Subject: Overhead gantry robot for our machining cells

Dear colleagues,

We build machining cells for makers of large gear housings. We need an overhead gantry robot with three straight axes to carry the castings from machine to machine. We sell twelve cells a year, with one robot in each.

It must carry 600 kg, tool included, and accelerate it at 1 m/s². The runways stand 11 m apart, centre to centre. We need 9.5 m of travel along them and 7.5 m across, and the tool face must work from 0.5 to 2.6 m over the floor. At least 0.5 m/s along, 0.8 m/s across and 0.35 m/s up will do. It should return to a taught point, with the same load, within 0.5 mm. The load must stay up if power or air fails, or if any one part of the lifting drive breaks.

The bay is 13.5 m wide, 15.5 m long and 8 m high up to the hall crane, which lifts 5 t. Trucks need openings 4.5 m wide along the sides. The concrete floor is out of level by up to 10 mm. There is dust and oil mist in the air, so please keep to IP54. We supply 400 V three-phase, with 18 kW for the motors, and air at 6 bar. Cabinet and fence are ours.

Our tools have a 160 mm spigot, 7 mm high. From its centre, seen from above, two 16 mm pins stand at (-175, 0) and (175, 30) mm, and eight M20 screws at x = ±145 and ±205, y = ±115. They need air and a 24 V plug.

Our own steel fabrication works will build the robot. Its saw takes 6 m lengths and its portal mill 12 m. Works cost should stay near 170,000 euros each, without the cabinet.

Kind regards

---

**What 600 kg turns into**

The payload hangs on a ram that I estimate at 715 kg with rails and tool mount. Together they are 1,315 kg, or 12.9 kN. Lifting them at 1 m/s² takes 14.2 kN before friction. The carriage adds about 635 kg and the bridge about 3.7 t, so the runway drives move 5.65 t. With the carriage at one end, that runway bears 1.95 t × 10.06/11 + 1.85 t = 3.6 t, or 36 kN.

**One girder with the ram in front**

Two girders with the ram between them would carry the load without twist. But each needs milled rail seats over its whole length, and that works against the cost aim. I take one girder and hang the ram 533 mm in front of its middle.

The twist then asks for a closed section: a welded S355 box, 550 mm high, with 440 x 15 chords and 10 mm webs. Its second moment is 1.18 x 10⁹ mm⁴, so 19.1 kN at mid-span bends it 2.0 mm over 10.8 m. The loaded ram twists it by 0.19 mrad (6.9 kNm, shared by both halves), which is 0.6 mm at the lowest tool position. Stiffness sets the size; the bending stress from carriage and load is only 12 MPa. Five chord lengths against four web lengths keep their butt welds at least 524 mm apart.

A girder on top of the end carriages would sit 0.3 m higher and lengthen the ram as much. I hang it between them.

**Columns that leave room for trucks**

Without a middle column, a 12 m runway of 300 x 300 x 10 box would sag 39 mm under 36 kN, taken as a simple beam. With one, the 6 m span sags 4.9 mm. So there are three columns a side, 5.2 m apart between their base plates.

The columns are 350 x 350 x 8 box. If one runway took the whole 6.1 kN of a start (5.65 t at 1 m/s², and friction), each of its columns would get 2.0 kN at 3.5 m and lean 0.65 mm while it lasts. M24 levelling screws in the base plates even out the floor. Cross ties join the runway ends, beyond the bridge's travel, so the ram can rise freely between them.

The saw decides the lengths: each runway is butt-welded from three pieces of 4.6 m, and each tie is two halves of 5.58 m with a bolted splice.

**Straight rails on welded beams**

A welded beam isn't straight enough for a profile rail. Milling the runway tube itself would take 5.5 mm of its 10 mm wall. So I weld on 25 mm flats, stress-relieve the beam, and mill the flats to 19.5 mm. The same set-up makes the screw holes and a row of holes for datum pins, against which each rail is pushed. The runway's rail seat is 11.97 m long and its rack seat 12.0 m, which just fits the mill.

All axes use size 45 rails and one type of block. Each end carriage stands on three blocks, two of them under the front, where the ram hangs. I estimate up to 19 kN on the front one during a start, against a dynamic rating of 103 kN.

The carriage plate has blocks on both faces. It is 40 mm plate, ground to 39 mm on both sides, with nothing welded to it.

**A ram in one piece**

A telescopic ram would stay lower, but needs a second set of rails. The bay is 8 m high and a one-piece ram tops out at 6.88 m, so it stays in one piece: a 250 x 250 x 8 tube with a milled 400 mm back for two rails and the rack. At the lowest position, 2.9 m under its lowest block, the payload's 600 N of sideways inertia bends the tube 0.3 mm.

**Gearing for the two travels**

Racks of module 3 with 20-tooth pinions serve both, and all three travel motors are the same 3 kW type.

- Along the runways, the nearer motor takes 64% of 6.1 kN, or 3.9 kN. A 15:1 reducer gives 4.2 kN and 0.65 m/s. With 10:1 it would give only 2.9 kN.
- Across, 2.2 kN is needed. A 10:1 reducer gives 2.85 kN and 1.0 m/s. With 15:1 it would run at 0.65 m/s too, short of 0.8.

Slotted drive plates and a draw screw set the backlash. Then the carrier is drilled and reamed through the plate, and two dowels fix it.

**A load that wants to fall**

The lift has a module 4 rack, a 32:1 right-angle reducer and a 9 kW motor. It gives 19.8 kN, where lifting takes 14.4 kN with friction, and peaks at 27.7 kN. The peak is 1,175 Nm at the pinion, and the reducer allows 1,600 Nm. A balance cylinder would relieve the motor but adds a long cylinder and its air system. I leave it out, and the motor holds two thirds of its rating at rest.

The motor's spring brake could hold 53 kN at the rack, and the reducer in between allows 38 kN, but a broken pinion would bypass both. So two rail clamps of 15 kN each grip the ram's rails directly. Springs close them and air opens them, so lost air means a held load. Together they hold 2.3 times the weight.

Two hydraulic buffers of 1.5 kJ end the stroke. Running down at 0.4 m/s with the motor off, the loaded ram brings 0.1 kJ of motion and the motor's rotor, which acts like 7.4 t at the rack, 0.6 kJ. The weight adds 0.65 kJ over the 50 mm stroke, so one buffer takes 1.35 kJ. A motor still driving at its peak would add 1.4 kJ, too much for the lower buffer, and for the upper one when the ram is empty. So both limit switches of the lift must cut the motor's torque directly; as drawn, they are only inputs to the controller.

**Cables through three moving axes**

The first chain lies outside the left runway, where it takes nothing from the carriage's travel. The cables then run inside the girder, come up through its top into the second chain, and reach the ram by a third chain that stands beside it. Boxes with terminals on column, bridge and carriage let each stretch of cable be changed alone. Two pumps oil all 16 blocks and the felt pinions on the racks.

**Putting it up and keeping it running**

Columns are levelled and anchored first, then come runways, ties and end carriages. The girder lands on a ledge at each end. Packers are ground to the measured gap, so the bolts don't pull the runways together. Carriage and ram follow as one assembly, then drives, chains and cables.

Short end rails unscrew so that blocks of the two travels can run off. The blocks and clamps of the ram can't: carriage and ram must be craned off. That is a longer stop, which I accept.

**Against the brief**

- 600 kg at 1 m/s²: met. The forces at the racks lie within the drives' ratings; the rotors' own inertia, 7.4 kN on the lift, comes from the peak.
- Span 11 m: met.
- Travel: met, 10.59 m along, 8.67 m across, tool face from 0.42 to 2.92 m.
- Speeds: met, 0.65, 1.0 and 0.4 m/s.
- Return within 0.5 mm: to be tested. Sag changes with the load, so points must be taught with it. Heat counts too: 8 K shifts a point 5.3 m from the runway's middle by 0.5 mm, so the controller must correct for temperature, by a sensor on the runway that is still to be added.
- Load held after a failure: met with the clamps closed, by the sums above. If a part breaks while they are open, the ram drops until they catch it, and this is not settled yet. How far is to be worked out from the delays of monitor, valve and clamps, and tested; the buyer must say what drop is allowed.
- Bay: met, 11.9 x 14.0 m and 6.88 m high.
- Openings: met, 5.2 m.
- Crane: met; the heaviest lift is the girder with its rails, about 3 t.
- Floor: met. From their set height the base plates can go 10 mm up, before the anchor nuts run short of thread, and 5 mm down.
- IP54: to be tested. Boxes are IP65, and blocks and reducers are sealed; motors, pumps, valves, sensors, stop station and tool socket must be ordered to IP54.
- Supply: met for the motors' ratings, 3 x 3 + 9 = 18 kW at 400 V, with no reserve. The draw with losses, when all axes start at once, is to be tested; above 18 kW, the controller must stagger the starts. The clamps' valve boosts the 6 bar itself.
- Tool face: met, with the given pattern, air and plug.
- 170,000 euros: not costed; bought parts and works hours must be priced before release. The single girder, stock box sections, one rail size, the shared travel motor and the missing balance cylinder serve it.

design.py (build123d, millimetres) builds the pieces and their assembly, and ends with product, the parts list, where each made piece names the folder of its shop programs. Part 1 of 4:

FILE: design.py
"""Overhead gantry robot for 600 kg: a bridge (axis X, along y), a carriage (axis Y, along x) and a ram (axis Z)."""
import math

from build123d import *


# ---- Pose and travel
BRIDGE_Y, CARRIAGE_X, FLANGE_Z = -2490, -2300, 1345
X_STROKE = 10800
Z_DOWN, Z_UP = 790, 1830
X_OVERRUN, Y_OVERRUN, Z_OVERRUN = 100, 220, (70, 40)  # from where a limit switch trips to the buffer; Z down and up
HOME_LEAD = 25  # home trips so far before the high limit

# ---- Columns; their +x points into the bay
SPAN, COLUMN_PITCH = 11000, 6000
COLUMN, COLUMN_WALL = 350, 8
BASE_Z, BASE_T, BASE_MARGIN, GROUT_D, GROUT_X = 20, 30, 80, 260, (0, 400)
FOOT_IN, FOOT_HALF, FOOT_TOP, FOOT_T = 640, 320, 1000, 6
ANCHOR_STEP, ANCHOR_H, ANCHOR_WASHER = 100, 90, (60, 8)
ANCHOR_HOLE, SEAT_HOLE = 38, 25  # they let the span be set by 6 a side
LEVEL_PAD_D, LEVEL_PAD_T, LEVEL_SEAT_D, LEVEL_SEAT = 75, 15, 25, 4
CAP, CAP_T, SEAT_T, CAP_BOLT_X, CAP_BOLT_PITCH = 500, 25, 20, 205, 200
CAP_GUSSET, CAP_GUSSET_GAP = (65, 90, 10), 200

# ---- Runways and cross ties
RUNWAY, RUNWAY_WALL, RUNWAY_TOP = 300, 10, 3540
RUNWAY_L = 4600  # three butt-welded lengths, as the saw takes 6 m
END_CAP_T, END_CAP_INSET, VENT_D = 6, 4, 20
TIE_W, TIE_H, TIE_WALL, TIE_L, TIE_Y, TIE_Z = 150, 200, 5, 5580, 6825, 3770
TIE_POST, TIE_FOOT, TIE_FOOT_BOLTS = (150, 100, 8), (180, 270, 20), (110, 216)
SPLICE, NUT_PLATE = (490, 180, 10), (490, 170, 15)
SPLICE_BOLTS = [(x, z) for x in (-210, -35, 35, 210) for z in (-65, 65)]

# ---- Profile rail guides, size 45
RAIL_W, RAIL_H, RAIL_PITCH, RAIL_SEAT = 45, 31.1, 105, 14  # on Y and Z the caps of the screw holes are left off
RAIL_FLANK = [(RAIL_W / 2, 0), (RAIL_W / 2, 10), (15, 15), (15, 19.5), (22, 23.5), (22, 26.5), (17, RAIL_H)]
X_RAIL_HOLES, Y_RAIL_HOLES, RAIL_HOLES, END_RAIL_HOLES = 36, 31, 33, 3  # a block runs off where a short end rail is unscrewed
COVER_STRIP = (26, 0.3)  # closes the screw holes of the X rails, which face up
DATUM_PIN, DATUM_PROUD, DATUM_EVERY = (8, 20), 7, 6  # a row of dowels that each rail is pushed against, one to six screws
DOWEL_GRIP = 0.02  # a hole that keeps a dowel is reamed so much under size
BLOCK_W, BLOCK_H, BLOCK_L, BLOCK_BODY, BLOCK_FLANGE, BLOCK_GAP, BLOCK_BOLTS = 120, 60, 139, (86, 100), 22, 9, (100, 80)
OIL_PORT, OIL_LEVEL, OIL_HOLE = (52, 60), 17, 11  # a block's side port; oil lines run so far off their carrier
CLAMP_L, CLAMP_PORT, CLAMP_AIR, CLAMP_PLUG = 225, (75, 25), 65, 95
PAD_W, PAD_T = 80, 19.5  # 25 flat, milled on the finished beam
X_RAIL_OFF, X_PITCH_LINE = 90, -50  # from the runway's middle: the rail stands by the inner web
X_BLOCKS = (-430, -270, 430)  # two under the front, where carriage and ram hang
Y_RAIL_GAP, Y_PITCH_LINE, Y_BLOCK_GAP, Y_RACK_X = 430, 89, 860, -200
Z_RAIL_GAP, Z_RACK_MID = 300, 3540
Z_BLOCKS, Z_CLAMP, Z_PINION = (3350, 3530, 3930), 3720, 4180

# ---- Bridge
GIRDER_L, GIRDER_W, GIRDER_H, GIRDER_Z = 10480, 420, 550, 3625
CHORD_W, CHORD_T, CHORDS, WEB_T, WEBS = 440, 15, 5, 10, 4  # butt-welded lengths that fit the laser's table
DIAPHRAGM_T, DIAPHRAGMS, DIAPHRAGM_PITCH, DIAPHRAGM_HOLE = 8, 12, 900, (-100, 220)
HAND_HOLE_X, HAND_HOLE_Z, HAND_HOLE_D = 3425, 15, 70
CABLE_WAY, CABLE_WAY_Z, CABLE_FLOOR, GUARD_T = (330, 70), 96, (295, 2), 2
END_T, END_FLANGE_W, CHEEK_W, END_TOP, END_FLANGE_LOW, CHEEK_LOW = 24.5, 900, 1100, 410, -320, -360
END_WINDOW, CHAIN_NOTCH, HOIST_HOLES = (340, 420), (350, 120), [(-260, 350), (260, 350)]  # the last take M20 hoist rings
END_BOLTS = [(y, z) for y in (-410, 410) for z in (-280, -180, -80, 100, 220, 340)]
END_DOWELS = [(-330, -230), (330, -230)]
PACKER_W, PACKER_T, LEDGE, LEDGE_BOLTS = 150, 9.5, (400, 40, 30), [(-120, 0), (120, 0)]
CARRIER_T = 39  # saddles and carriage plate: 40 plate, ground on both faces
SADDLE_W, SADDLE_RIB, SADDLE_RIB_GAP, X_MOTOR_Y = 350, (290, 150, 15), 690, 210
X_SWITCH, X_DISTRIBUTOR, X_OIL_WAY, X_STOP_OFF = (0, -160), (115, -165), 170, 65  # from over the runway's middle
TOW_PLATE, TOW_MID, TOW_BOLTS = (520, 680, 10), (-5855, -440), [(-5618, y) for y in (-520, -390, -260, -130)]
BRIDGE_BOX_Y, BRIDGE_PUMP = -380, (-35, -455)

# ---- Carriage; x from its middle
CARRIAGE_W, CARRIAGE_LOW, CARRIAGE_TOP = 1130, 3230, 4040
HAUNCH_TOP, HEAD_LEFT, HEAD_RIGHT, HEAD_TOP = 4135, -130, 280, 4330  # raised seat of the lift drive, on a haunch from post to post
Y_MOTOR_X, Y_SWITCH, Z_SWITCH = -430, (-250, 3510), (97, 3325)
DISTRIBUTORS, FELT_OIL_HOLE, SWITCH_LEAD_HOLE = [(-430, 3426), (350, 3692)], (320, 3900), (375, 3300)
POST, POST_WALL, WIDE_POST, POST_LOW, POST_X = 80, 5, 160, 3915, (-240, 380)
POST_PAD, POST_PAD_Z, POST_PAD_X, POST_PAD_BOLTS = (50, 200, 19.5), 4030, ([-240], [340, 420]), [(0, -70), (0, 70)]
DECK_TOP, DECK_T, DECK_FRONT, DECK_BACK, DECK_LEFT = 4230, 8, -2925, -1950, -500
DECK_GAP, DECK_GAP_BACK, DECK_RIGHT, DECK_STEP = (-150, 300), -2355, 510, -2730
DECK_SLOT, DECK_SLOTS, ARM_L = (140, 50), [(-390, -2860), (380, -2878)], 850  # the right slot leads down through the tow post
SKIRT_H, SKIRT_T = 40, 6
CARRIAGE_BOX, CARRIAGE_PUMP, CARRIAGE_VALVE = (-235, -2250), (-410, -2020), (-289, -2560)

# ---- Ram and tool mount
RAM, RAM_WALL, RAM_TOP = 250, 8, 5050
BACK_W, BACK_T, BACK_X, BACK_LOW, BACK_TOP = 400, 19.5, 55, 1395, 5040  # it runs on down to the flange, for the full stroke
FLANGE, FLANGE_T, FLANGE_BORE, FLANGE_HOLES = 400, 39.5, 100, [(x, y) for x in (-170, 170) for y in (-170, 170)]
RAM_GUSSET, RAM_GUSSET_GAP = (65, 120, 10), 150
DISC_D, DISC_T, DISC_BORE, SPIGOT_H, DISC_PCD = 340, 30, 70, 8, 300
SLEEVE_D, SLEEVE_BORE, SLEEVE_L = 34, 21, 70
HUB_D, HUB_BORE, HUB_L, HUB_SEAT, HUB_PCD, HUB_SINK = 248, 150, 140, 160, 205, 5
PILOT_PLAY, DISC_PLAY, HUB_PLAY, HUB_SINKS = 0.05, 0.15, 0.2, (26, 17)
TOOL_PLATE, TOOL_RECESS = (480, 300, 49.5), (160, 8)  # 50 plate, ground underneath
TOOL_BOLTS = [(x, y) for x in (-205, -145, 145, 205) for y in (-115, 115)]
TOOL_DOWELS, TOOL_SOCKETS = [(-175, 0), (175, 30)], [(0, -20), (0, 20)]  # one dowel is offset, so a tool fits one way only
SOCKET_PITCH = 1.5  # M20 x 1.5 to EN 60423
TOOL_CLAMPING = [(x, y) for x in (-215, 215) for y in (-60, 60)]  # holes that hold it on the mill

# ---- Stops, buffers and switches
BUFFER, LIFT_BUFFER, PLUNGER = (100, 100, 12), (45, 195, 12), (20, 50, 15)  # diameter, length, stud; rod, stroke and head of the lift's buffers
STOP, STOP_AXIS, STOP_RIB, STOP_RIB_GAP, Y_BUFFER_Z = (120, 170, 25), 105, (140, 150, 15), 80, 3610
LUG, LUG_AXIS, LUG_AT, LUG_BOLTS = (45, 150, 50), 29, (-8, 3875), [(0, -38), (0, 38)]
RAM_STOP, RAM_STOP_BOLTS, RAM_STOP_PINS, STOP_SINKS = (45, 100, 50), [(0, -32), (0, 32)], [(0, -10), (0, 10)], (20, 13)
STRIKER, STRIKER_BOLTS = (160, 100, 15), 130
CAM, LIFT_CAM, LIFT_CAM_BOLTS, TRACK_PITCH = (12, 300, 24.5), (12, 130, 5), [(0, -40), (0, 40)], 16  # each sensor has a track of its own
SWITCH, SWITCH_BOLTS, SWITCH_FLANGE, SWITCH_PLUG = (60, 40, 52.5), [(0, -38), (0, 38)], (76, 92, 8), 14
TAPE, TAPE_AT, READER, READER_Z, READER_BOLTS = (10, 2760, 1.5), (247, 2920), (16, 30, 58), 3440, [(24, 0), (44, 0)]  # magnetic scale on the ram

# ---- Drives: helical racks of 19.53 degrees, left-handed pinions of 20 teeth
TEETH, PRESSURE, BACKLASH, RACK_CLEAR, RACK_PITCH = 20, 20, 0.25, 6, 125
HELIX = math.acos(0.3 * math.pi)  # module 3 has a pitch of 10 along the rack
DRIVE_T, PINION_HUB, WASHER_T, SLOT, SLOT_WASHER = 20, 35, 6, (20, 13.5), (13, 35, 5)
DRAW_LUG, DRAW_BOLTS, DRAW_GAP, END_SCREW = (18, 56, 22), [(0, -19), (0, 19)], 8, (12, 30)
FELT_HOLDER, FELT_BOLTS = (150, 40, 12), [(-63, 0), (63, 0)]
TRAVEL = dict(name="Travel", module=3, rack=29, rack_hole=17, rack_seat=20, rack_screw=(8, 35), pad=25, pin=(10, 40), pin_pitch=1000,
              plate=(180, 220), bolts=(120, 176), dowels=[(0, -88), (0, 88)], window=130, floor=12, case=120, spigot=90, spigot_h=8,
              pcd=108, screws=4, screw=(8, 25), journal=45, shaft=32, hub=50, key=(10, 8, 50), felt=150, felt_window=80,
              motor=130, motor_l=280, motor_spigot=110, motor_pcd=145, motor_shaft=(24, 55), motor_screw=(8, 30))
LIFT = dict(name="Lift", module=4, rack=39, rack_hole=22, rack_seat=26, rack_screw=(10, 55), pad=30, pin=(12, 60), pin_pitch=500,
            plate=(320, 260), bolts=(270, 170), dowels=[(-140, -40), (140, 40)], window=180, floor=DRIVE_T, case=190, spigot=200, spigot_h=15,
            pcd=233, screws=12, screw=(8, 25), journal=140, felt=180, felt_window=100,
            motor=180, motor_l=420, motor_spigot=114.3, motor_pcd=200, motor_shaft=(35, 79), motor_screw=(12, 35))
CASE_FLANGE, OUTPUT_FLANGE, OUTPUT_PCD, OUTPUT_PILOT = (247, 15), (160, 38), 125, (80, 6)  # the lift reducer; its output is ISO 9409-1-125-11-M10
PINION_FLANGE, PINION_SINKS, LIFT_SINKS = (150, 20), (17.5, 11), (14, 9)
LIFT_CLAMPING = (200, 224)  # holes that hold the lift's drive plate on the mill
X_RACK_L, Y_RACK_L, Z_RACK_L = 12000, 10000, 3000
LIFT_PAD_HOLE = 16  # the lift rack's dowels pass clear through its pad, wherever the rack is set
X_REDUCER_L, Y_REDUCER_L, Z_REDUCER_L, Z_REDUCER_RISE = 180, 145, 215, 190
MOTOR_FLANGE, PLUG_H, PLUG_BACK = 14, 45, (110, 25)

# ---- Energy chains, troughs and boxes
LINK, LINK_H, LINK_SIDE, BEND_HINGES, WIDE_CHAIN, NARROW_CHAIN = 140, 60, 15, 5, 200, 150
LINK_STOP, WIDE_BACK, NARROW_BACK, LINK_SAG = 38, 1, 0.5, 0.7  # degrees at a hinge: the stop forward, the play backward, and how an upper run hangs
TONGUE_AT, TONGUE_L, TONGUE_T, WIDE_BOLTS, NARROW_BOLTS = 70, 60, 6, 140, 70
TROUGH_W, TROUGH_H, TROUGH_T, TROUGH_R, TROUGH_L, SHORT_TROUGH_L = 210, 160, 2.5, 3, 2000, 800
TROUGH_BOLTS, SHORT_TROUGH_BOLTS, TROUGH_SLOT, CLEAT = (-500, 500), (-250, 0), (120, 150), (40, 200, 15)
GLIDE_BAR, GLIDE_GAUGE, GLIDE_SCREWS = (20, 59), 179, (-900, -300, 300, 900)  # level with the lower run's side plates
GLIDE_FIXED, GLIDE_SLOT, GLIDE_GAP = GLIDE_SCREWS[2], (22, 9), 12  # a bar grows from one round hole, along slots and into the gaps: 5 to 50 C
X_TROUGHS, Y_TROUGHS, FEED_TROUGH, TROUGH_GAP = 6, 5, 2, 4  # the cables come up through the third trough of each line
Y_TROUGH_FROM, Y_CHAIN_OFF, X_TROUGH_FROM, X_CHAIN_X = -5230, -55, 4940, -5870
TROUGH_ARM, TROUGH_ARM_L = (50, 8), 600
Z_CHAIN_X, Z_CHAIN_FRONT, Z_CHAIN_PIN = -235, -3120, 4600
CHAIN_POST, CHAIN_POST_L, RAM_BRACKET = (160, 80, 8), 335, (185, 80, 10)
GUIDE_CHEEK, GUIDE_CHEEK_TOP = (130, 470, 6), 4900
GUIDE_BACK, GUIDE_TOP, GUIDE_PLAY = (160, 800, 10), 5380, 1.5
RAM_INLETS, INLET_D = [(-20, 3900), (20, 3900)], 25
BOX, BOX_WALL, BOX_BOLTS, LID_BOLTS = (440, 200, 100), 4, (370, 140), (416, 176)
GLANDS, GLAND_PITCH, GLAND_ROWS, GLAND_L, GLAND_FLATS = 14, 27, (30, 72), 22, 30  # M25, in two staggered rows
DUCT_LEVEL, HOSE_LEVEL = 40, 51  # the air hose crosses the cables between the two rows
STRIP_W, STRIP_Z, STRIP_BOLTS, TERMINALS = 60, 10, [(-200, 0), (200, 0)], [(17, 10), (40, 5.2)]  # power, and double-deck signal: count and width
PANEL, PANEL_Z, PANEL_BOX, PANEL_DUCT, PANEL_BUTTON = (460, 1300, 10), 1850, -330, 280, -560
DUCT_W, DUCT_H, DUCT_LIP, DUCT_L, DUCT_BOLTS = 320, 75, 35, 680, (560, 360)
PUMP, PUMP_BOLTS = (110, 90, 60), [(-67, 0), (67, 0)]
DISTRIBUTOR, DISTRIBUTOR_BOLTS, OUTLET_PITCH, FITTING = (40, 60, 25), [(0, -22), (0, 22)], 16, 8
BUTTON, BUTTON_BOLTS = (75, 75, 55), [(-48, 0), (48, 0)]
AIR_INLET, BRAKE_VALVE, PANEL_INLET = (36, 70, 55), (60, 140, 85), (148.5, -130)
EARTH_BARREL, RAM_EARTH_X, LOCK_WASHER = 16, -150, (8.4, 15, 0.8)
CABLE_CLAMP, CABLE_CLAMP_BOLTS, PANEL_CLAMP = (312, 30, 60), (216, 54), 575
BASE_EARTH, BRIDGE_EARTH, CARRIAGE_EARTH = (-148.5, -176), (-148.5, 176), (-94.5, 176)  # from the middle of each box

# ---- Cables and hoses: diameter and sheath
POWER, LIFT_POWER, ENCODER, CONTROL = (14, "black rubber"), (17, "black rubber"), (8, "#1f4a2e plastic"), (12, "dark grey plastic")
SENSOR, EARTH, AIR, OIL = (5, "black plastic"), (7, "#6f8f2a plastic"), (10, "#1d3557 plastic"), (4, "black plastic")
X_TRUNK, Y_TRUNK = [POWER] * 3 + [LIFT_POWER, EARTH, CONTROL] + [ENCODER] * 4, [POWER, LIFT_POWER, EARTH, CONTROL, ENCODER, ENCODER]

# ---- Sizes that follow from these
X, Y, Z = Vector(1, 0, 0), Vector(0, 1, 0), Vector(0, 0, 1)
ON = (Align.CENTER, Align.CENTER, Align.MIN)
SIDES = (-1, 1)
BASE_TOP = BASE_Z + BASE_T
CAP_Z = RUNWAY_TOP - RUNWAY - SEAT_T - CAP_T
FOOT_H = FOOT_TOP - BASE_TOP
TIE_POST_L = TIE_Z - TIE_H / 2 - 2 * TIE_FOOT[2] - RUNWAY_TOP
CHORD_L, WEB_L, WEB_H = GIRDER_L / CHORDS, GIRDER_L / WEBS, GIRDER_H - 2 * CHORD_T
GIRDER_FRONT, GIRDER_TOP = BRIDGE_Y - GIRDER_W / 2, GIRDER_Z + GIRDER_H / 2
SADDLE_X, SADDLE_Z = GIRDER_L / 2 + 2 * END_T + PACKER_T, RUNWAY_TOP + PAD_T + BLOCK_H
SADDLE_TOP = SADDLE_Z + CARRIER_T
CARRIAGE_BACK = GIRDER_FRONT - PAD_T - BLOCK_H
CARRIAGE_FRONT = CARRIAGE_BACK - CARRIER_T
RAM_Y = CARRIAGE_FRONT - BLOCK_H - BACK_T - RAM / 2
RAM_LOW = FLANGE_Z + FLANGE_T
RAM_L = RAM_TOP - END_CAP_T - RAM_LOW
HUB_Z = FLANGE_Z - DISC_T - HUB_L
TOOL_Z = HUB_Z + HUB_SINK - TOOL_PLATE[2]
POST_L = DECK_TOP - DECK_T - POST_LOW
RACK_PAD_H, LIFT_PAD_H = PAD_T + BLOCK_H - RACK_CLEAR - TRAVEL["rack"], BLOCK_H - RACK_CLEAR - LIFT["rack"]
X_RANGE = [-X_STROKE / 2 - BRIDGE_Y, X_STROKE / 2 - BRIDGE_Y]
Y_REACH = GIRDER_L / 2 - BUFFER[1] - STRIKER[2] - CARRIAGE_W / 2
Y_RANGE, Z_RANGE = [-Y_REACH - CARRIAGE_X, Y_REACH - CARRIAGE_X], [-Z_DOWN, Z_UP]
Y_CHAIN_Y = BRIDGE_Y + Y_CHAIN_OFF
X_FEED_Y, Y_FEED_X = X_TROUGH_FROM - (FEED_TROUGH + 0.5) * TROUGH_L, Y_TROUGH_FROM + (FEED_TROUGH + 0.5) * TROUGH_L
X_PAD_HOLES, Y_PAD_HOLES = (3 * X_RAIL_HOLES + 2 * END_RAIL_HOLES) // 2, (3 * Y_RAIL_HOLES + 2 * END_RAIL_HOLES) // 3  # no rail butts where its pads do
Z_RAIL_MID = BACK_LOW + RAIL_HOLES * RAIL_PITCH / 2
STRIKER_OFF = STOP_AXIS - PAD_T - BLOCK_H - CARRIER_T / 2
LINK_TURN = 180 / BEND_HINGES
LOOP_H = LINK / math.tan(math.radians(LINK_TURN / 2))
FLIP = Rot(0, 180, 0)


def at(origin, z=Z, x=X):
    return Location(Plane(origin, x_dir=x, z_dir=z))


def point(place, x=0, y=0, z=0):
    return (place * Pos(x, y, z)).position


def heading(place, way=Z):
    return point(place, *way) - place.position


def row(count, pitch, middle=0):
    return [middle + (k - (count - 1) / 2) * pitch for k in range(count)]


def corners(a, b, x=0, y=0):
    return [(u, v) for u in row(2, a, x) for v in row(2, b, y)]


def ring(d, count, start=0):
    return [(d / 2 * math.cos(a), d / 2 * math.sin(a)) for a in (math.radians(start + 360 * k / count) for k in range(count))]


def shifted(points, x, y):
    return [(u + x, v + y) for u, v in points]


def valve_bolts(size):
    return [(0, y) for y in row(2, size[1] + 24)]


def troughs(count, short=False):
    """The middles of a line of long troughs along x from 0, perhaps with a short one at its end, and where they are screwed down."""
    middles = [(k + 0.5) * TROUGH_L for k in range(count)]
    last = [count * TROUGH_L + SHORT_TROUGH_L / 2] * short
    return middles + last, [m + u for m in middles for u in TROUGH_BOLTS] + [m + u for m in last for u in SHORT_TROUGH_BOLTS]


def cams(track, low, high, length):
    """The middles of the cams for low limit, home and high limit; low and high are where the switch meets the limits' cams."""
    way = math.copysign(1, high - low)
    return list(zip(row(3, TRACK_PITCH, track), (low - way * length / 2, high + way * (length / 2 - HOME_LEAD), high + way * length / 2)))


def chain(start, lower, level, hanging=0, sagging=0, drop=0):
    """Hinge angle and place of each link of an energy chain, and last of its moving end.
    Past the bend lie the level links and then the hanging ones, which end lower by drop; so many of these sag."""
    slopes = [LINK_SAG * max(sagging - k, 0) for k in range(hanging)]
    run, fall = (LINK * sum(part(math.radians(slope)) for slope in slopes) for part in (math.cos, math.sin))
    lean = math.degrees(math.asin(drop / math.hypot(run, fall)) - math.atan2(fall, run)) if hanging else 0
    headings = [0] * lower + [k * LINK_TURN for k in range(1, BEND_HINGES)] + [180] * level + [180 + lean + slope for slope in slopes] + [180]
    laid = []
    for before, now in zip([0] + headings, headings):
        laid.append((now - before, start * Rot(0, 0, now - before)))
        start = laid[-1][1] * Pos(LINK, 0, 0)
    return laid


TOW_TOP, X_FLOOR, Y_FLOOR = SADDLE_TOP + TOW_PLATE[2], RUNWAY_TOP - RUNWAY + TROUGH_T, GIRDER_TOP + CLEAT[2] + TROUGH_T
X_CHAIN = chain(at((X_CHAIN_X, X_FEED_Y - TROUGH_BOLTS[1] - TONGUE_AT, X_FLOOR + LINK_H / 2), -X, -Y), 32, 1, 12, 11, X_FLOOR + LOOP_H - TOW_TOP)
Y_CHAIN = chain(at((Y_FEED_X + TROUGH_BOLTS[1] + TONGUE_AT, Y_CHAIN_Y, Y_FLOOR + LINK_H / 2), -Y, X), 13, 10, 18, 11, Y_FLOOR + LOOP_H - DECK_TOP)
Z_CHAIN = chain(at((CARRIAGE_X + Z_CHAIN_X, Z_CHAIN_FRONT + LOOP_H, Z_CHAIN_PIN), X, Z), 5, 7)

# Hole patterns that two pieces share
BASE_EDGES = (-COLUMN / 2 - BASE_MARGIN / 2, FOOT_IN + BASE_MARGIN / 2)
LEVEL_SCREWS = [(x, s * (FOOT_HALF + BASE_MARGIN / 2)) for x in BASE_EDGES for s in SIDES]
ANCHORS = [p for x, y in LEVEL_SCREWS for p in ((x - math.copysign(ANCHOR_STEP, x), y), (x, y - math.copysign(ANCHOR_STEP, y)))]
CAP_BOLTS = [(s * CAP_BOLT_X, y) for s in SIDES for y in row(3, CAP_BOLT_PITCH)]
DISC_BOLTS, HUB_BOLTS, HUB_DOWEL, DISC_DOWEL = ring(DISC_PCD, 12, 15), ring(HUB_PCD, 8, 22.5), [(HUB_PCD / 2, 0)], [(-75, 0)]
X_BLOCK_BOLTS = [p for y in X_BLOCKS for p in corners(*BLOCK_BOLTS, X_RAIL_OFF, y)]
Y_BLOCK_BOLTS = [p for x, z in corners(Y_BLOCK_GAP, Y_RAIL_GAP, 0, GIRDER_Z) for p in corners(*BLOCK_BOLTS[::-1], x, z)]
Z_SEATS = [(x, z) for z in sorted((*Z_BLOCKS, Z_CLAMP)) for x in row(2, Z_RAIL_GAP, BACK_X)]
Z_BLOCK_BOLTS = [p for x, z in Z_SEATS for p in corners(*BLOCK_BOLTS, x, z)]
RAM_STOPS = [(BACK_X - LUG_AT[0], LUG_AT[1] - end - s * ((LUG[1] + RAM_STOP[1]) / 2 + LIFT_BUFFER[1])) for s, end in zip(SIDES, Z_RANGE)]
LIFT_CAMS = cams(BACK_X - Z_SWITCH[0], Z_SWITCH[1] + Z_DOWN - Z_OVERRUN[0], Z_SWITCH[1] - Z_UP + Z_OVERRUN[1], LIFT_CAM[1])
POST_BOLTS = [p for pads in POST_PAD_X for x in pads for p in shifted(POST_PAD_BOLTS, x, POST_PAD_Z)]
X_OIL_HOLES = [(X_OIL_WAY, y) for y in row(3, OUTLET_PITCH, X_DISTRIBUTOR[1])]
Y_OIL_HOLES = corners(Y_BLOCK_GAP + 2 * OIL_PORT[1], Y_RAIL_GAP + BLOCK_W + 30, 0, GIRDER_Z)
OUTPUT_DOWEL, *OUTPUT_BOLTS = ring(OUTPUT_PCD, 12)


def pitch_radius(size):
    return size["module"] / math.cos(HELIX) * TEETH / 2


def case_bolts(size):
    return ring(size["pcd"], size["screws"], 180 / size["screws"])


def draw_lug_x(size):
    return size["plate"][0] / 2 + DRAW_GAP + DRAW_LUG[0] / 2


X_PINION = (X_PITCH_LINE + pitch_radius(TRAVEL), X_MOTOR_Y)
Y_PINION = (Y_MOTOR_X, GIRDER_Z + Y_PITCH_LINE - pitch_radius(TRAVEL))
LIFT_PINION = (BACK_X + pitch_radius(LIFT), Z_PINION)
X_SEAT = Pos(*X_PINION) * FLIP
Y_SEAT, LIFT_SEAT = Pos(0, -GIRDER_Z) * Pos(*Y_PINION) * Rot(0, 0, 90), Pos(0, -GIRDER_Z) * Pos(*LIFT_PINION) * FLIP


# ---- Features, for use inside a BuildPart
def holes(points, d):
    with Locations(*points):
        Hole(d / 2)


def rounds(d, low, high, points=((0, 0),), mode=Mode.ADD, place=Location()):
    with Locations(*[place * Pos(x, y, low) for x, y in points]):
        Cylinder(d / 2, high - low, align=ON, mode=mode)


def bores(d, low, high, points=((0, 0),), place=Location()):
    rounds(d, low, high, points, Mode.SUBTRACT, place)


def blocks(a, b, low, high, points=((0, 0),), mode=Mode.ADD, place=Location()):
    with Locations(*[place * Pos(x, y, low) for x, y in points]):
        Box(a, b, high - low, align=ON, mode=mode)


def windows(a, b, corner, t, points):
    with BuildSketch() as s:
        with Locations(*points):
            RectangleRounded(a, b, corner)
    extrude(s.sketch, t, mode=Mode.SUBTRACT)


def turned(points, place):
    return [tuple(point(place, x, y))[:2] for x, y in points]


def drive_seat(size, place):
    """What a carrier has for a drive and its oiler; the x of place points to the rack, and its y away from the oiler."""
    holes(turned([(0, 0)], place), size["window"])
    holes(turned(corners(*size["bolts"]), place), 12)
    holes(turned(size["dowels"], place), 12 - DOWEL_GRIP)
    holes(turned([(0, -size["felt"])], place), size["felt_window"])
    holes(turned(shifted(FELT_BOLTS, 0, -size["felt"]) + shifted(DRAW_BOLTS, draw_lug_x(size), 0), place), 8)


def switch_seat(place):
    windows(SWITCH[0] + 10, SWITCH[1] + 10, 10, CARRIER_T, [place])
    holes(turned(SWITCH_BOLTS, place), 6)


def striker_seat(x, y, way):
    bores(10, -24, 0, [(0, v) for v in row(2, STRIKER_BOLTS)], at((x, y, CARRIER_T / 2), way, Z))


# ---- Plain shapes that several pieces share
def plate(a, b, t, corner=0, drilled=()):
    with BuildPart() as p:
        with BuildSketch():
            RectangleRounded(a, b, corner) if corner else Rectangle(a, b)
        extrude(amount=t)
        for points, d in drilled:
            holes(points, d)
    return p.part


def washer(bore, d, t):
    with BuildPart() as p:
        rounds(d, 0, t)
        holes([(0, 0)], bore)
    return p.part


def tube(a, b, wall, length):
    with BuildPart() as p:
        with BuildSketch():
            RectangleRounded(a, b, 2 * wall)
            RectangleRounded(a - 2 * wall, b - 2 * wall, wall, mode=Mode.SUBTRACT)
        extrude(amount=length)
    return p.part


def panel(outline, t):
    with BuildPart() as p:
        with BuildSketch():
            Polygon(*outline, align=None)
        extrude(amount=t)
    return p.part


def gusset(a, b, t):
    """A rib whose corner is sniped to clear the seam behind it."""
    return panel([(t, 0), (a, 0), (a, 1.5 * t), (1.5 * t, b), (0, b), (0, t)], t)


def end_cap(a, b, wall):
    return plate(a - END_CAP_INSET, b - END_CAP_INSET, END_CAP_T, 2 * wall - END_CAP_INSET / 2, [([(0, 0)], VENT_D)])


# ---- Columns
def make_base_plate():
    with BuildPart() as p:
        with BuildSketch():
            with Locations((sum(BASE_EDGES) / 2, 0)):
                RectangleRounded(BASE_EDGES[1] - BASE_EDGES[0] + BASE_MARGIN, 2 * (FOOT_HALF + BASE_MARGIN), 20)
        extrude(amount=BASE_T)
        holes([(x, 0) for x in GROUT_X], GROUT_D)
        holes(ANCHORS, ANCHOR_HOLE)
        holes(LEVEL_SCREWS, 24)
    return p.part


def make_levelling_pad():
    with BuildPart() as p:
        rounds(LEVEL_PAD_D, 0, LEVEL_PAD_T)
        chamfer(p.edges().sort_by(Axis.Z)[-1], 2)
        bores(LEVEL_SEAT_D, LEVEL_PAD_T - LEVEL_SEAT, LEVEL_PAD_T)
    return p.part


def make_anchor_washer():
    return washer(25, *ANCHOR_WASHER)


def make_column_tube():
    return tube(COLUMN, COLUMN, COLUMN_WALL, CAP_Z - BASE_TOP)


def make_foot_side():
    slant = math.hypot(FOOT_H, FOOT_HALF - COLUMN / 2)
    return panel([(-COLUMN / 2, 0), (FOOT_IN, 0), (COLUMN / 2, slant), (-COLUMN / 2, slant)], FOOT_T)


def foot_end(flare):
    slant = math.hypot(FOOT_H, flare)
    return panel([(-FOOT_HALF, 0), (FOOT_HALF, 0), (COLUMN / 2, slant), (-COLUMN / 2, slant)], FOOT_T)


def make_foot_toe():
    return foot_end(FOOT_IN - COLUMN / 2)


def make_foot_heel():
    return foot_end(0)


def make_cap_plate():
    return plate(CAP, CAP, CAP_T, 20, [(CAP_BOLTS, 20), ([(0, 0)], GROUT_D)])


def make_cap_gusset():
    return gusset(*CAP_GUSSET)


# ---- Runways and ties
def make_runway_tube():
    with BuildPart() as p:
        with Locations((0, 0, -RUNWAY_L / 2)):
            add(tube(RUNWAY, RUNWAY, RUNWAY_WALL, RUNWAY_L))
    return p.part


def make_runway_cap():
    return end_cap(RUNWAY, RUNWAY, RUNWAY_WALL)


def make_runway_seat():
    return plate(CAP, CAP, SEAT_T, 20, [(CAP_BOLTS, SEAT_HOLE)])


def rail_holes(count, x=0, middle=0):
    return [(x, y) for y in row(count, RAIL_PITCH, middle)]


def rack_holes(length, x=0):
    return [(x, y) for y in row(round(length / RACK_PITCH), RACK_PITCH)]


def rack_pins(size, length, x=0):
    return [(x, y) for y in row(round(length / size["pin_pitch"]), size["pin_pitch"])]


def datum_pins(count, x=0, middle=0):
    return [(x - (RAIL_W + DATUM_PIN[0]) / 2, y) for y in row(math.ceil(count / DATUM_EVERY), DATUM_EVERY * RAIL_PITCH, middle)]


def rail_pad(count):
    return plate(PAD_W, count * RAIL_PITCH, PAD_T, drilled=[(rail_holes(count), 12), (datum_pins(count), DATUM_PIN[0] - DOWEL_GRIP)])


def make_runway_rail_pad():
    return rail_pad(X_PAD_HOLES)


def make_girder_rail_pad():
    return rail_pad(Y_PAD_HOLES)


def rack_pad(length):
    with BuildPart() as p:
        blocks(TRAVEL["pad"], length, 0, RACK_PAD_H)
        bores(8, RACK_PAD_H - 24, RACK_PAD_H, rack_holes(length))
        bores(TRAVEL["pin"][0] - DOWEL_GRIP, RACK_PAD_H - 18, RACK_PAD_H, rack_pins(TRAVEL, length))
    return p.part


def make_runway_rack_pad():
    return rack_pad(X_RACK_L / 3)


def make_girder_rack_pad():
    return rack_pad(Y_RACK_L / 2)


def make_stop_plate():
    return plate(*STOP, drilled=[([(0, STOP_AXIS - STOP[1] / 2)], BUFFER[2])])


def make_stop_rib():
    return gusset(*STOP_RIB)


def make_switch_cam():
    return plate(*CAM)


def make_striker():
    return plate(*STRIKER, drilled=[([(x, -STRIKER_OFF) for x in row(2, STRIKER_BOLTS)], 11)])


def make_trough_arm():
    leg, wall = TROUGH_ARM
    with BuildPart() as p:
        add(panel([(0, 0), (leg, 0), (leg, wall), (wall, wall), (wall, leg), (0, leg)], TROUGH_ARM_L))
        bores(8, -wall, 0, [(leg / 2, z) for z in row(2, WIDE_BOLTS, TROUGH_W / 2)], Location(Plane.XZ))
    return p.part


def make_tie_post():
    return tube(*TIE_POST, TIE_POST_L)


def make_tie_seat():
    return plate(*TIE_FOOT, 10, [(corners(*TIE_FOOT_BOLTS), 16), ([(0, 0)], VENT_D)])


def make_tie_foot():
    return plate(*TIE_FOOT, 10, [(corners(*TIE_FOOT_BOLTS), 18)])


def make_tie_half():
    with BuildPart() as p:
        add(tube(TIE_H, TIE_W, TIE_WALL, TIE_L))
        bores(13.5, -TIE_W, TIE_W, [(z, x) for x, z in SPLICE_BOLTS if x > 0], Location(Plane.XZ))
    return p.part


def make_tie_cap():
    return end_cap(TIE_H, TIE_W, TIE_WALL)


def make_splice_plate():
    return plate(*SPLICE, 5, [(SPLICE_BOLTS, 13.5)])


def make_nut_plate():
    return plate(*NUT_PLATE, 5, [(SPLICE_BOLTS, 12)])


# ---- Bridge
def make_girder_chord():
    return plate(CHORD_L, CHORD_W, CHORD_T)


def make_feed_chord():
    with BuildPart() as p:
        add(make_girder_chord())
        with BuildSketch():
            with Locations((Y_FEED_X, Y_CHAIN_OFF)):
                RectangleRounded(*TROUGH_SLOT, 15)
        extrude(amount=CHORD_T, mode=Mode.SUBTRACT)
    return p.part


def make_girder_web():
    return plate(WEB_L, WEB_H, WEB_T)


def make_holed_web():
    return plate(WEB_L, WEB_H, WEB_T, drilled=[([(HAND_HOLE_X - row(WEBS, WEB_L)[-1], HAND_HOLE_Z)], HAND_HOLE_D)])


def make_diaphragm():
    with BuildPart() as p:
        with BuildSketch() as s:
            Rectangle(GIRDER_W - 2 * WEB_T, WEB_H)
            chamfer(s.vertices(), 20)
            with Locations((0, CABLE_WAY_Z)):
                RectangleRounded(*CABLE_WAY, 15, mode=Mode.SUBTRACT)
        extrude(amount=DIAPHRAGM_T)
        holes([(0, DIAPHRAGM_HOLE[0])], DIAPHRAGM_HOLE[1])
    return p.part


def make_cable_floor():
    """The cables slide in on it through the diaphragms, and lie clear of their edges."""
    return plate(CHORD_L - 2, *CABLE_FLOOR)


def end_plate(width, low, window, window_z, bolt_d):
    """Girder flange or cheek, with its joint face up; the Y chain's bend passes through the notch at the end of its travel."""
    with BuildPart() as p:
        with BuildSketch():
            with Locations((0, (END_TOP + low) / 2)):
                RectangleRounded(width, END_TOP - low, 20)
            with Locations((0, window_z)):
                RectangleRounded(*window, 15, mode=Mode.SUBTRACT)
            with Locations((0, END_TOP)):
                RectangleRounded(CHAIN_NOTCH[0], 2 * CHAIN_NOTCH[1], 15, mode=Mode.SUBTRACT)
        extrude(amount=END_T)
        holes(END_BOLTS, bolt_d)
        holes(END_DOWELS, 16 - DOWEL_GRIP)
    return p.part


def make_girder_flange():
    with BuildPart() as p:
        add(end_plate(END_FLANGE_W, END_FLANGE_LOW, END_WINDOW, 0, 22))
        holes([(s * (GIRDER_W / 2 + STOP_AXIS), Y_BUFFER_Z - GIRDER_Z) for s in SIDES], BUFFER[2])
        holes(HOIST_HOLES, 20)
    return p.part


def make_cheek():
    with BuildPart() as p:
        add(end_plate(CHEEK_W, CHEEK_LOW, CABLE_WAY, CABLE_WAY_Z, 20))
        holes(shifted(LEDGE_BOLTS, 0, END_FLANGE_LOW - LEDGE[1] / 2), 16)
    return p.part


def make_ledge():
    """The girder lands on it, and stands at its height while the joint is made."""
    return plate(*LEDGE, drilled=[(LEDGE_BOLTS, 17.5)])


def make_packer():
    """Ground to the gap that is measured between flange and cheek, so the bolts draw nothing sideways."""
    with BuildPart() as p:
        with BuildSketch():
            with Locations(((END_FLANGE_W - PACKER_W) / 2, (END_TOP + END_FLANGE_LOW) / 2)):
                RectangleRounded(PACKER_W, END_TOP - END_FLANGE_LOW, 20)
        extrude(amount=PACKER_T)
        holes([q for q in END_BOLTS if q[0] > 0], 22)
        holes(END_DOWELS[1:], 18)
    return p.part


def make_saddle():
    """Its origin lies over the runway's middle; z = 0 lies on the guide blocks."""
    with BuildPart() as p:
        blocks(SADDLE_W, CHEEK_W, 0, CARRIER_T, [(SPAN / 2 - SADDLE_X - SADDLE_W / 2, 0)])
        drive_seat(TRAVEL, X_SEAT)
        switch_seat(Pos(*X_SWITCH))
        for s in SIDES:
            striker_seat(X_STOP_OFF, s * CHEEK_W / 2, s * Y)
        holes(X_BLOCK_BOLTS, 13.5)
        holes(shifted(TOW_BOLTS, SPAN / 2, 0), 12)
        holes(X_OIL_HOLES, OIL_HOLE)
        holes(shifted([q[::-1] for q in PUMP_BOLTS], *BRIDGE_PUMP) + shifted(DISTRIBUTOR_BOLTS, *X_DISTRIBUTOR), 6)
    return p.part


def make_right_saddle():
    with BuildPart() as p:
        add(make_saddle())
        mirror(about=Plane.YZ, mode=Mode.REPLACE)
    return p.part


def make_saddle_rib():
    return gusset(*SADDLE_RIB)


def make_tow_plate():
    x, y = X_CHAIN_X - TOW_MID[0], point(X_CHAIN[-1][1], TONGUE_AT).Y - BRIDGE_Y - TOW_MID[1]
    return plate(*TOW_PLATE, 15, [([(u - TOW_MID[0], v - TOW_MID[1]) for u, v in TOW_BOLTS], 13.5), ([(u, y) for u in row(2, WIDE_BOLTS, x)], 8),
                                  (corners(*BOX_BOLTS, x, BRIDGE_BOX_Y - TOW_MID[1]), 6), (shifted([BRIDGE_EARTH], x, BRIDGE_BOX_Y - TOW_MID[1]), 8)])


# ---- Troughs and covers
def folded(half, length):
    """Sheet along x, folded to a symmetric section; half gives the corners of its middle line, from the centre outward."""
    with BuildPart() as p:
        with BuildSketch(Plane.YZ):
            with BuildLine():
                FilletPolyline(*[(-y, z) for y, z in half[::-1]], *half, radius=TROUGH_R + TROUGH_T / 2)
            trace(line_width=TROUGH_T)
        extrude(amount=length / 2, both=True)
    return p.part


TROUGH_FOLD = [((TROUGH_W - TROUGH_T) / 2, TROUGH_T / 2), ((TROUGH_W - TROUGH_T) / 2, TROUGH_H)]
DUCT_FOLD = [(DUCT_W / 2, DUCT_H), (DUCT_W / 2, TROUGH_T / 2), (DUCT_W / 2 + DUCT_LIP, TROUGH_T / 2)]


def glide_holes(screws=GLIDE_SCREWS):
    return [(x, y) for x in screws for y in row(2, GLIDE_GAUGE)]


TROUGH_HOLES = [(x, y) for x in TROUGH_BOLTS for y in row(2, WIDE_BOLTS)] + glide_holes([GLIDE_FIXED])
GLIDE_SLOTS = glide_holes([x for x in GLIDE_SCREWS if x != GLIDE_FIXED])


def make_trough():
    with BuildPart() as p:
        add(folded(TROUGH_FOLD, TROUGH_L - TROUGH_GAP))
        holes(TROUGH_HOLES, 9)
        with BuildSketch():
            with Locations(*GLIDE_SLOTS):
                SlotOverall(*GLIDE_SLOT)
        extrude(amount=TROUGH_T, mode=Mode.SUBTRACT)
    return p.part


def make_feed_trough():
    with BuildPart() as p:
        add(make_trough())
        windows(*TROUGH_SLOT, 15, TROUGH_T, [(0, 0)])
    return p.part


def glide_bar(end, screws):
    """The chain's upper run slides on it beyond the fixed end, above the cables. Its screws take 1 Nm only, so that they slide in the trough's slots."""
    start, (w, h) = (GLIDE_GAP - TROUGH_L) / 2, GLIDE_BAR
    with BuildPart() as p:
        blocks(end - start, w, 0, h, [((start + end) / 2, 0)])
        bores(8, 0, 24, [(x, 0) for x in screws])
    return p.part


def make_glide_bar():
    return glide_bar((TROUGH_L - GLIDE_GAP) / 2, GLIDE_SCREWS)


def make_short_glide_bar():
    return glide_bar(TROUGH_BOLTS[1] - TONGUE_L / 2 - TROUGH_GAP, GLIDE_SCREWS[:-1])


def make_short_trough():
    with BuildPart() as p:
        add(folded(TROUGH_FOLD, SHORT_TROUGH_L - TROUGH_GAP))
        holes([(x, y) for x in SHORT_TROUGH_BOLTS for y in row(2, WIDE_BOLTS)], 9)
    return p.part


def make_trough_cleat():
    return plate(*CLEAT, drilled=[([(0, y) for y in row(2, WIDE_BOLTS)], 8)])


def make_cable_duct():
    with BuildPart() as p:
        add(folded(DUCT_FOLD, DUCT_L))
        holes(corners(*DUCT_BOLTS), 9)
    return p.part


def make_feed_panel():
    return plate(*PANEL, 15, [(corners(*BOX_BOLTS, 0, PANEL_BOX) + shifted(BUTTON_BOLTS, 0, PANEL_BUTTON) + shifted(valve_bolts(AIR_INLET), *PANEL_INLET), 6),
                              (corners(*CABLE_CLAMP_BOLTS, 0, PANEL_CLAMP), 6),
                              (corners(*DUCT_BOLTS[::-1], 0, PANEL_DUCT) + shifted([BASE_EARTH], 0, PANEL_BOX), 8)])


# ---- Carriage
def lifted(points):
    return shifted(points, 0, -GIRDER_Z)


def make_carriage_plate():
    """x across, y up from the girder's middle; z = 0 lies on the Y blocks. It has blocks on both faces, so nothing is welded to it."""
    w, left, right = CARRIAGE_W / 2, POST_X[0] - POST / 2, POST_X[1] + WIDE_POST / 2
    with BuildPart() as p:
        with BuildSketch() as s:
            Polygon(*lifted([(-w, CARRIAGE_LOW), (w, CARRIAGE_LOW), (w, CARRIAGE_TOP), (right, CARRIAGE_TOP), (right, HAUNCH_TOP),
                             (HEAD_RIGHT, HAUNCH_TOP), (HEAD_RIGHT, HEAD_TOP), (HEAD_LEFT, HEAD_TOP), (HEAD_LEFT, HAUNCH_TOP),
                             (left, HAUNCH_TOP), (left, CARRIAGE_TOP), (-w, CARRIAGE_TOP)]), align=None)
            fillet(s.vertices(), 15)
        extrude(amount=CARRIER_T)
        drive_seat(TRAVEL, Y_SEAT)
        drive_seat(LIFT, LIFT_SEAT)
        for spot, turn in zip(lifted([Y_SWITCH, Z_SWITCH]), (90, 0)):
            switch_seat(Pos(*spot) * Rot(0, 0, turn))
        for side in SIDES:
            striker_seat(side * w, Y_BUFFER_Z - GIRDER_Z, side * X)
        holes(lifted(Y_BLOCK_BOLTS + Z_BLOCK_BOLTS + POST_BOLTS), 13.5)
        holes(lifted(shifted(LUG_BOLTS, *LUG_AT)), 17.5)
        holes(lifted([LUG_AT]), 16 - DOWEL_GRIP)
        holes(lifted(Y_OIL_HOLES + [FELT_OIL_HOLE, SWITCH_LEAD_HOLE]), OIL_HOLE)
        holes(lifted([q for spot in DISTRIBUTORS for q in shifted(DISTRIBUTOR_BOLTS, *spot)] + shifted(READER_BOLTS, TAPE_AT[0], READER_Z)), 6)
    return p.part


def make_post_pad():
    return plate(*POST_PAD, drilled=[(POST_PAD_BOLTS, 12)])


def make_deck_post():
    return tube(POST, POST, POST_WALL, POST_L)


def make_tow_post():
    return tube(WIDE_POST, POST, POST_WALL, POST_L)


def make_deck_arm():
    return tube(POST, POST, POST_WALL, ARM_L)

def make_deck():
    """The shelf over the girder, open round the lift drive; y from the girder's middle."""
    def over(points):
        return [(x, y - BRIDGE_Y) for x, y in points]

    left, right = DECK_GAP
    edge = right + WIDE_POST
    with BuildPart() as p:
        with BuildSketch() as s:
            Polygon(*over([(DECK_LEFT, DECK_FRONT), (left, DECK_FRONT), (left, DECK_GAP_BACK), (right, DECK_GAP_BACK), (right, DECK_FRONT), (edge, DECK_FRONT),
                           (edge, DECK_STEP), (DECK_RIGHT, DECK_STEP), (DECK_RIGHT, DECK_BACK), (DECK_LEFT, DECK_BACK)]), align=None)
            fillet(s.vertices(), 5)
            with Locations(*over(DECK_SLOTS)):
                RectangleRounded(*DECK_SLOT, 15, mode=Mode.SUBTRACT)
        extrude(amount=DECK_T)
        holes(over([(point(Y_CHAIN[-1][1], TONGUE_AT).X - CARRIAGE_X, y) for y in row(2, WIDE_BOLTS, Y_CHAIN_Y)]), 8)
        holes(over(corners(*BOX_BOLTS, *CARRIAGE_BOX) + [(CARRIAGE_PUMP[0] + u, CARRIAGE_PUMP[1]) for u, _ in PUMP_BOLTS]), 6)
        holes(over(shifted(valve_bolts(BRAKE_VALVE), *CARRIAGE_VALVE)), 6)
        holes(over(shifted([CARRIAGE_EARTH], *CARRIAGE_BOX)), 8)
    return p.part


def make_front_skirt():
    return plate(SKIRT_T, DECK_GAP[0] - DECK_LEFT, SKIRT_H)


def make_side_skirt():
    return plate(SKIRT_T, DECK_BACK - DECK_FRONT - SKIRT_T, SKIRT_H)


def make_chain_post():
    with BuildPart() as p:
        add(tube(*CHAIN_POST, CHAIN_POST_L))
        bores(8, -CHAIN_POST[1], 0, [(x, Z_CHAIN_PIN - TONGUE_AT - DECK_TOP) for x in row(2, NARROW_BOLTS)], Location(Plane.XZ))
    return p.part


def make_guide_cheek():
    return plate(*GUIDE_CHEEK, 5)


def make_guide_back():
    """The rear leg of the Z chain stands against it."""
    return plate(*GUIDE_BACK, 5)


def make_buffer_lug():
    """A buffer screws into each end."""
    with BuildPart() as p:
        Box(*LUG, align=ON)
        holes(LUG_BOLTS + [(0, 0)], 16)
        for s in SIDES:
            bores(LIFT_BUFFER[2], -24, 0, place=at((0, s * LUG[1] / 2, LUG_AXIS), s * Y))
    return p.part


# ---- Ram and tool mount
def make_ram_tube():
    with BuildPart() as p:
        add(tube(RAM, RAM, RAM_WALL, RAM_L))
        bores(INLET_D, -RAM, 0, [(y, z - RAM_LOW) for y, z in RAM_INLETS], Location(Plane.YZ))
    return p.part


def make_ram_back():
    middle = (BACK_LOW + BACK_TOP) / 2
    rails, datums = ([q for x in row(2, Z_RAIL_GAP) for q in pattern(RAIL_HOLES, x, Z_RAIL_MID - middle)] for pattern in (rail_holes, datum_pins))
    bolts, pins = ([q for x, z in RAM_STOPS for q in shifted(pattern, x, z - middle)] for pattern in (RAM_STOP_BOLTS, RAM_STOP_PINS))
    with BuildPart() as p:
        add(plate(BACK_W, BACK_TOP - BACK_LOW, BACK_T, drilled=[(rails + bolts, 12), (pins, 10 - DOWEL_GRIP), (datums, DATUM_PIN[0] - DOWEL_GRIP)]))
        holes(shifted(rack_holes(Z_RACK_L), LIFT["rack_hole"], Z_RACK_MID - middle), LIFT["rack_screw"][0])
        holes(shifted(rack_pins(LIFT, Z_RACK_L), LIFT["rack_hole"], Z_RACK_MID - middle), LIFT["pin"][0] - DOWEL_GRIP)
        bores(4, BACK_T - 11, BACK_T, [q for x, z in LIFT_CAMS for q in shifted(LIFT_CAM_BOLTS, x, z - middle)])
    return p.part


def make_ram_rack_pad():
    """A spacer between the rack and the milled back of the ram."""
    return plate(LIFT["pad"], Z_RACK_L, LIFT_PAD_H, drilled=[(rack_holes(Z_RACK_L), 11), (rack_pins(LIFT, Z_RACK_L), LIFT_PAD_HOLE)])


def make_lift_cam():
    with BuildPart() as p:
        Box(*LIFT_CAM, align=ON)
        with Locations(*[(x, y, LIFT_CAM[2]) for x, y in LIFT_CAM_BOLTS]):
            CounterSinkHole(4.5 / 2, SUNK_HEAD / 2, counter_sink_angle=90)
    return p.part


def make_ram_cap():
    return end_cap(RAM, RAM, RAM_WALL)


def make_ram_gusset():
    return gusset(*RAM_GUSSET)


def make_ram_bracket():
    return plate(*RAM_BRACKET, drilled=[([(x + (RAM + RAM_BRACKET[0]) / 2, 0) for x in row(2, NARROW_BOLTS, Z_CHAIN_X) + [RAM_EARTH_X]], 8)])


def make_ram_stop():
    with BuildPart() as p:
        Box(*RAM_STOP, align=ON)
        with Locations(*[(x, y, RAM_STOP[2]) for x, y in RAM_STOP_BOLTS]):
            CounterBoreHole(13.5 / 2, STOP_SINKS[0] / 2, STOP_SINKS[1])
        holes(RAM_STOP_PINS, 10 - DOWEL_GRIP)
    return p.part


def make_ram_flange():
    with BuildPart() as p:
        add(plate(FLANGE, FLANGE, FLANGE_T, 20, [([(0, 0)], FLANGE_BORE), (FLANGE_HOLES, 9)]))
        bores(20, 0, 30, DISC_BOLTS)
        bores(12, 0, 18, DISC_DOWEL)
    return p.part


def make_adapter_disc():
    with BuildPart() as p:
        rounds(DISC_D, 0, DISC_T)
        rounds(FLANGE_BORE - DISC_PLAY, DISC_T, DISC_T + SPIGOT_H)
        rounds(HUB_SEAT - DISC_PLAY, -SPIGOT_H, 0)
        rims = p.edges().filter_by(GeomType.CIRCLE)
        chamfer([rims.sort_by(Axis.Z)[0], rims.sort_by(Axis.Z)[-1], *rims.sort_by(SortBy.RADIUS)[-2:]], 1)
        holes([(0, 0)], DISC_BORE)
        holes(DISC_BOLTS, 22)
        holes(HUB_BOLTS, 17.5)
        bores(HUB_SINKS[0], DISC_T - HUB_SINKS[1], DISC_T, HUB_BOLTS)
        bores(12 - DOWEL_GRIP, DISC_T - 14, DISC_T, DISC_DOWEL)
        holes(HUB_DOWEL, 12)
    return p.part


def make_bolt_sleeve():
    with BuildPart() as p:
        rounds(SLEEVE_D, 0, SLEEVE_L)
        chamfer(p.edges().filter_by(GeomType.CIRCLE), 1)
        holes([(0, 0)], SLEEVE_BORE)
    return p.part


def make_tool_hub():
    with BuildPart() as p:
        rounds(HUB_D - HUB_PLAY, 0, HUB_L)
        bores(HUB_SEAT, HUB_L - SPIGOT_H - 2, HUB_L)
        levels = p.edges().filter_by(GeomType.CIRCLE).group_by(Axis.Z)
        chamfer(levels[0] + levels[-1], 1)
        holes([(0, 0)], HUB_BORE)
        bores(16, 0, 36, HUB_BOLTS)
        bores(16, HUB_L - 36, HUB_L, HUB_BOLTS)
        bores(12 - DOWEL_GRIP, 0, 16, HUB_DOWEL)
        bores(12 - DOWEL_GRIP, HUB_L - 16, HUB_L, HUB_DOWEL)
    return p.part


def make_tool_plate():
    """The tool face is underneath: a 160 H7 recess, eight M20 and two 16 H7 dowel holes, one of them offset."""
    t = TOOL_PLATE[2]
    with BuildPart() as p:
        add(plate(*TOOL_PLATE, 15, [(TOOL_BOLTS + TOOL_SOCKETS, 20), (TOOL_DOWELS, 16), (HUB_BOLTS, 17.5), (HUB_DOWEL, 12), (TOOL_CLAMPING, 9)]))
        bores(HUB_D, t - HUB_SINK, t)
        bores(TOOL_RECESS[0], 0, TOOL_RECESS[1])
        bores(HUB_SINKS[0], 0, HUB_SINKS[1], HUB_BOLTS)
    return p.part


# ---- Drives; z runs from the pinion to the motor, and x toward the rack
def drive_plate(size):
    with BuildPart() as p:
        blocks(*size["plate"], 0, DRIVE_T)
        if size["floor"] < DRIVE_T:
            bores(size["case"] + 2, size["floor"], DRIVE_T)
        holes([(0, 0)], size["spigot"])
        chamfer(p.edges().filter_by(GeomType.CIRCLE).group_by(SortBy.RADIUS)[0].sort_by(Axis.Z)[-1], 0.5)
        holes(case_bolts(size), size["screw"][0] + 1)
        holes(size["dowels"], 12 - DOWEL_GRIP)
        with BuildSketch():
            with Locations(*corners(*size["bolts"])):
                SlotOverall(*SLOT)
        extrude(amount=DRIVE_T, mode=Mode.SUBTRACT)
        bores(10, size["plate"][0] / 2 - 24, size["plate"][0] / 2, [(0, DRIVE_T / 2)], Location(Plane.YZ))
    return p.part


def make_travel_drive_plate():
    return drive_plate(TRAVEL)


def make_lift_drive_plate():
    with BuildPart() as p:
        add(drive_plate(LIFT))
        bores(LIFT_SINKS[0], 0, LIFT_SINKS[1], case_bolts(LIFT))
        holes(corners(*LIFT_CLAMPING), 8.5)
    return p.part


def make_draw_lug():
    """Its screw draws the drive plate toward the rack, to set the backlash."""
    with BuildPart() as p:
        Box(*DRAW_LUG, align=ON)
        bores(11, -DRAW_LUG[0], DRAW_LUG[0], [(0, DRIVE_T / 2)], Location(Plane.YZ))
        holes(DRAW_BOLTS, 9)
    return p.part


def make_felt_holder():
    """Two screws, and the felt pinion comes out through its window."""
    return plate(*FELT_HOLDER, drilled=[([(0, 0)], 12), (FELT_BOLTS, 9)])


def helical_wheel(size):
    """Involute teeth as wide as the rack; at half width one tooth points along x."""
    r, m, width = pitch_radius(size), size["module"], size["rack"]
    pressure = math.atan(math.tan(math.radians(PRESSURE)) / math.cos(HELIX))
    base, root, tip = r * math.cos(pressure), r - 1.25 * m, r + m
    form, twist = math.hypot(root, (r - root) / math.tan(pressure)), -width * math.tan(HELIX) / r

    def flank(radius, tooth, side):
        roll = math.acos((base if radius > form else root) / radius)
        involute = math.tan(pressure) - pressure - math.tan(roll) + roll
        hob_corner = 0.13 * m * (1 - roll / math.acos(root / form)) ** 2
        root_fillet = ((r - root) * math.tan(pressure) + root * math.tan(roll) + hob_corner) / r - roll
        half = math.pi / 2 / TEETH - BACKLASH / 2 / r + (involute if radius > form else root_fillet)
        angle = 2 * math.pi * tooth / TEETH + side * half - twist / 2
        return radius * math.cos(angle), radius * math.sin(angle)

    with BuildSketch() as s:
        with BuildLine():
            for k in range(TEETH):
                for side in SIDES:
                    for low, high in ((root, form), (form, tip)):
                        Spline(*[flank(low + (high - low) * (n / 4) ** 2, k, side) for n in range(5)])
                RadiusArc(flank(tip, k, -1), flank(tip, k, 1), -tip)
                RadiusArc(flank(root, k, 1), flank(root, k + 1, -1), -root)
        make_face()
    return Solid.extrude_linear_with_rotation(s.face(), (0, 0, 0), (0, 0, width), math.degrees(twist))


def make_end_washer():
    return washer(END_SCREW[0] + 1.5, TRAVEL["hub"], WASHER_T)


# ---- Bought parts
SHOULDER = TRAVEL["floor"] + CARRIER_T + RACK_CLEAR - PINION_HUB  # from a travel reducer's face to its shaft's shoulder
LIFT_PINION_L = LIFT["floor"] - OUTPUT_FLANGE[1] + CARRIER_T + RACK_CLEAR + LIFT["rack"]
FELT_TOP = CARRIER_T + FELT_HOLDER[2]


def make_travel_pinion():
    length, bore = TRAVEL["rack"] + PINION_HUB, TRAVEL["shaft"]
    with BuildPart() as p:
        add(helical_wheel(TRAVEL))
        rounds(TRAVEL["hub"], TRAVEL["rack"], length)
        with Locations((0, 0, length)):
            CounterSinkHole(bore / 2, bore / 2 + 1, counter_sink_angle=90)
        blocks(bore / 2 + 3.3, TRAVEL["key"][0], 0, length, [(bore / 4 + 1.65, 0)], Mode.SUBTRACT)  # DIN 6885 keyway
    return p.part


def make_lift_pinion():
    """In one piece with its flange, which is screwed to the reducer's output."""
    (d, t), top = PINION_FLANGE, LIFT_PINION_L
    with BuildPart() as p:
        add(helical_wheel(LIFT))
        rounds(72, LIFT["rack"], top - t)  # run-out of the teeth
        rounds(d, top - t, top)
        rounds(OUTPUT_PILOT[0] - PILOT_PLAY, top, top + OUTPUT_PILOT[1])
        holes(OUTPUT_BOLTS, 11)
        bores(PINION_SINKS[0], top - t, top - t + PINION_SINKS[1], OUTPUT_BOLTS)
        holes([OUTPUT_DOWEL], 10)
    return p.part


def make_rack(size, length):
    """Along y, with its pitch line at x = 0 and its teeth toward -x. The butted lengths of a set are drawn as one"""
    m, w = size["module"], size["rack"]
    pitch, slope, skew = math.pi * m / math.cos(HELIX), math.tan(math.radians(PRESSURE)) / math.cos(HELIX), w * math.tan(HELIX)
    teeth = [(x, y + side * (pitch / 4 + x * slope)) for y in row(round(length / pitch), pitch) for x, side in ((1.25 * m, -1), (-m, -1), (-m, 1), (1.25 * m, 1))]
    with BuildPart() as p:
        with BuildSketch(Pos(0, skew / 2)):
            Polygon((1.25 * m, -length / 2), (w - m, -length / 2), (w - m, length / 2), (1.25 * m, length / 2), *teeth[::-1], align=None)
        extrude(amount=math.hypot(w, skew), dir=Vector(0, -skew, w).normalized(), clean=False)
        with BuildPart(mode=Mode.SUBTRACT):
            rounds(size["rack_screw"][0] + 2, 0, w, rack_holes(length, size["rack_hole"]))
            rounds(size["rack_screw"][0] + 7, size["rack_seat"], w, rack_holes(length, size["rack_hole"]))
            rounds(size["pin"][0] - DOWEL_GRIP, 0, w, rack_pins(size, length, size["rack_hole"]))
    return p.part


def rail_section(play=0):
    with BuildSketch(Plane.XZ) as s:
        Polygon(*RAIL_FLANK, *[(-x, z) for x, z in RAIL_FLANK[::-1]], align=None)
        if play:
            offset(amount=play, kind=Kind.INTERSECTION)
    return s.sketch


def make_rail(count):
    with BuildPart() as p:
        extrude(rail_section(), count * RAIL_PITCH / 2, both=True)
        holes(rail_holes(count), 14)
        bores(20, RAIL_SEAT, RAIL_H, rail_holes(count))
    return p.part
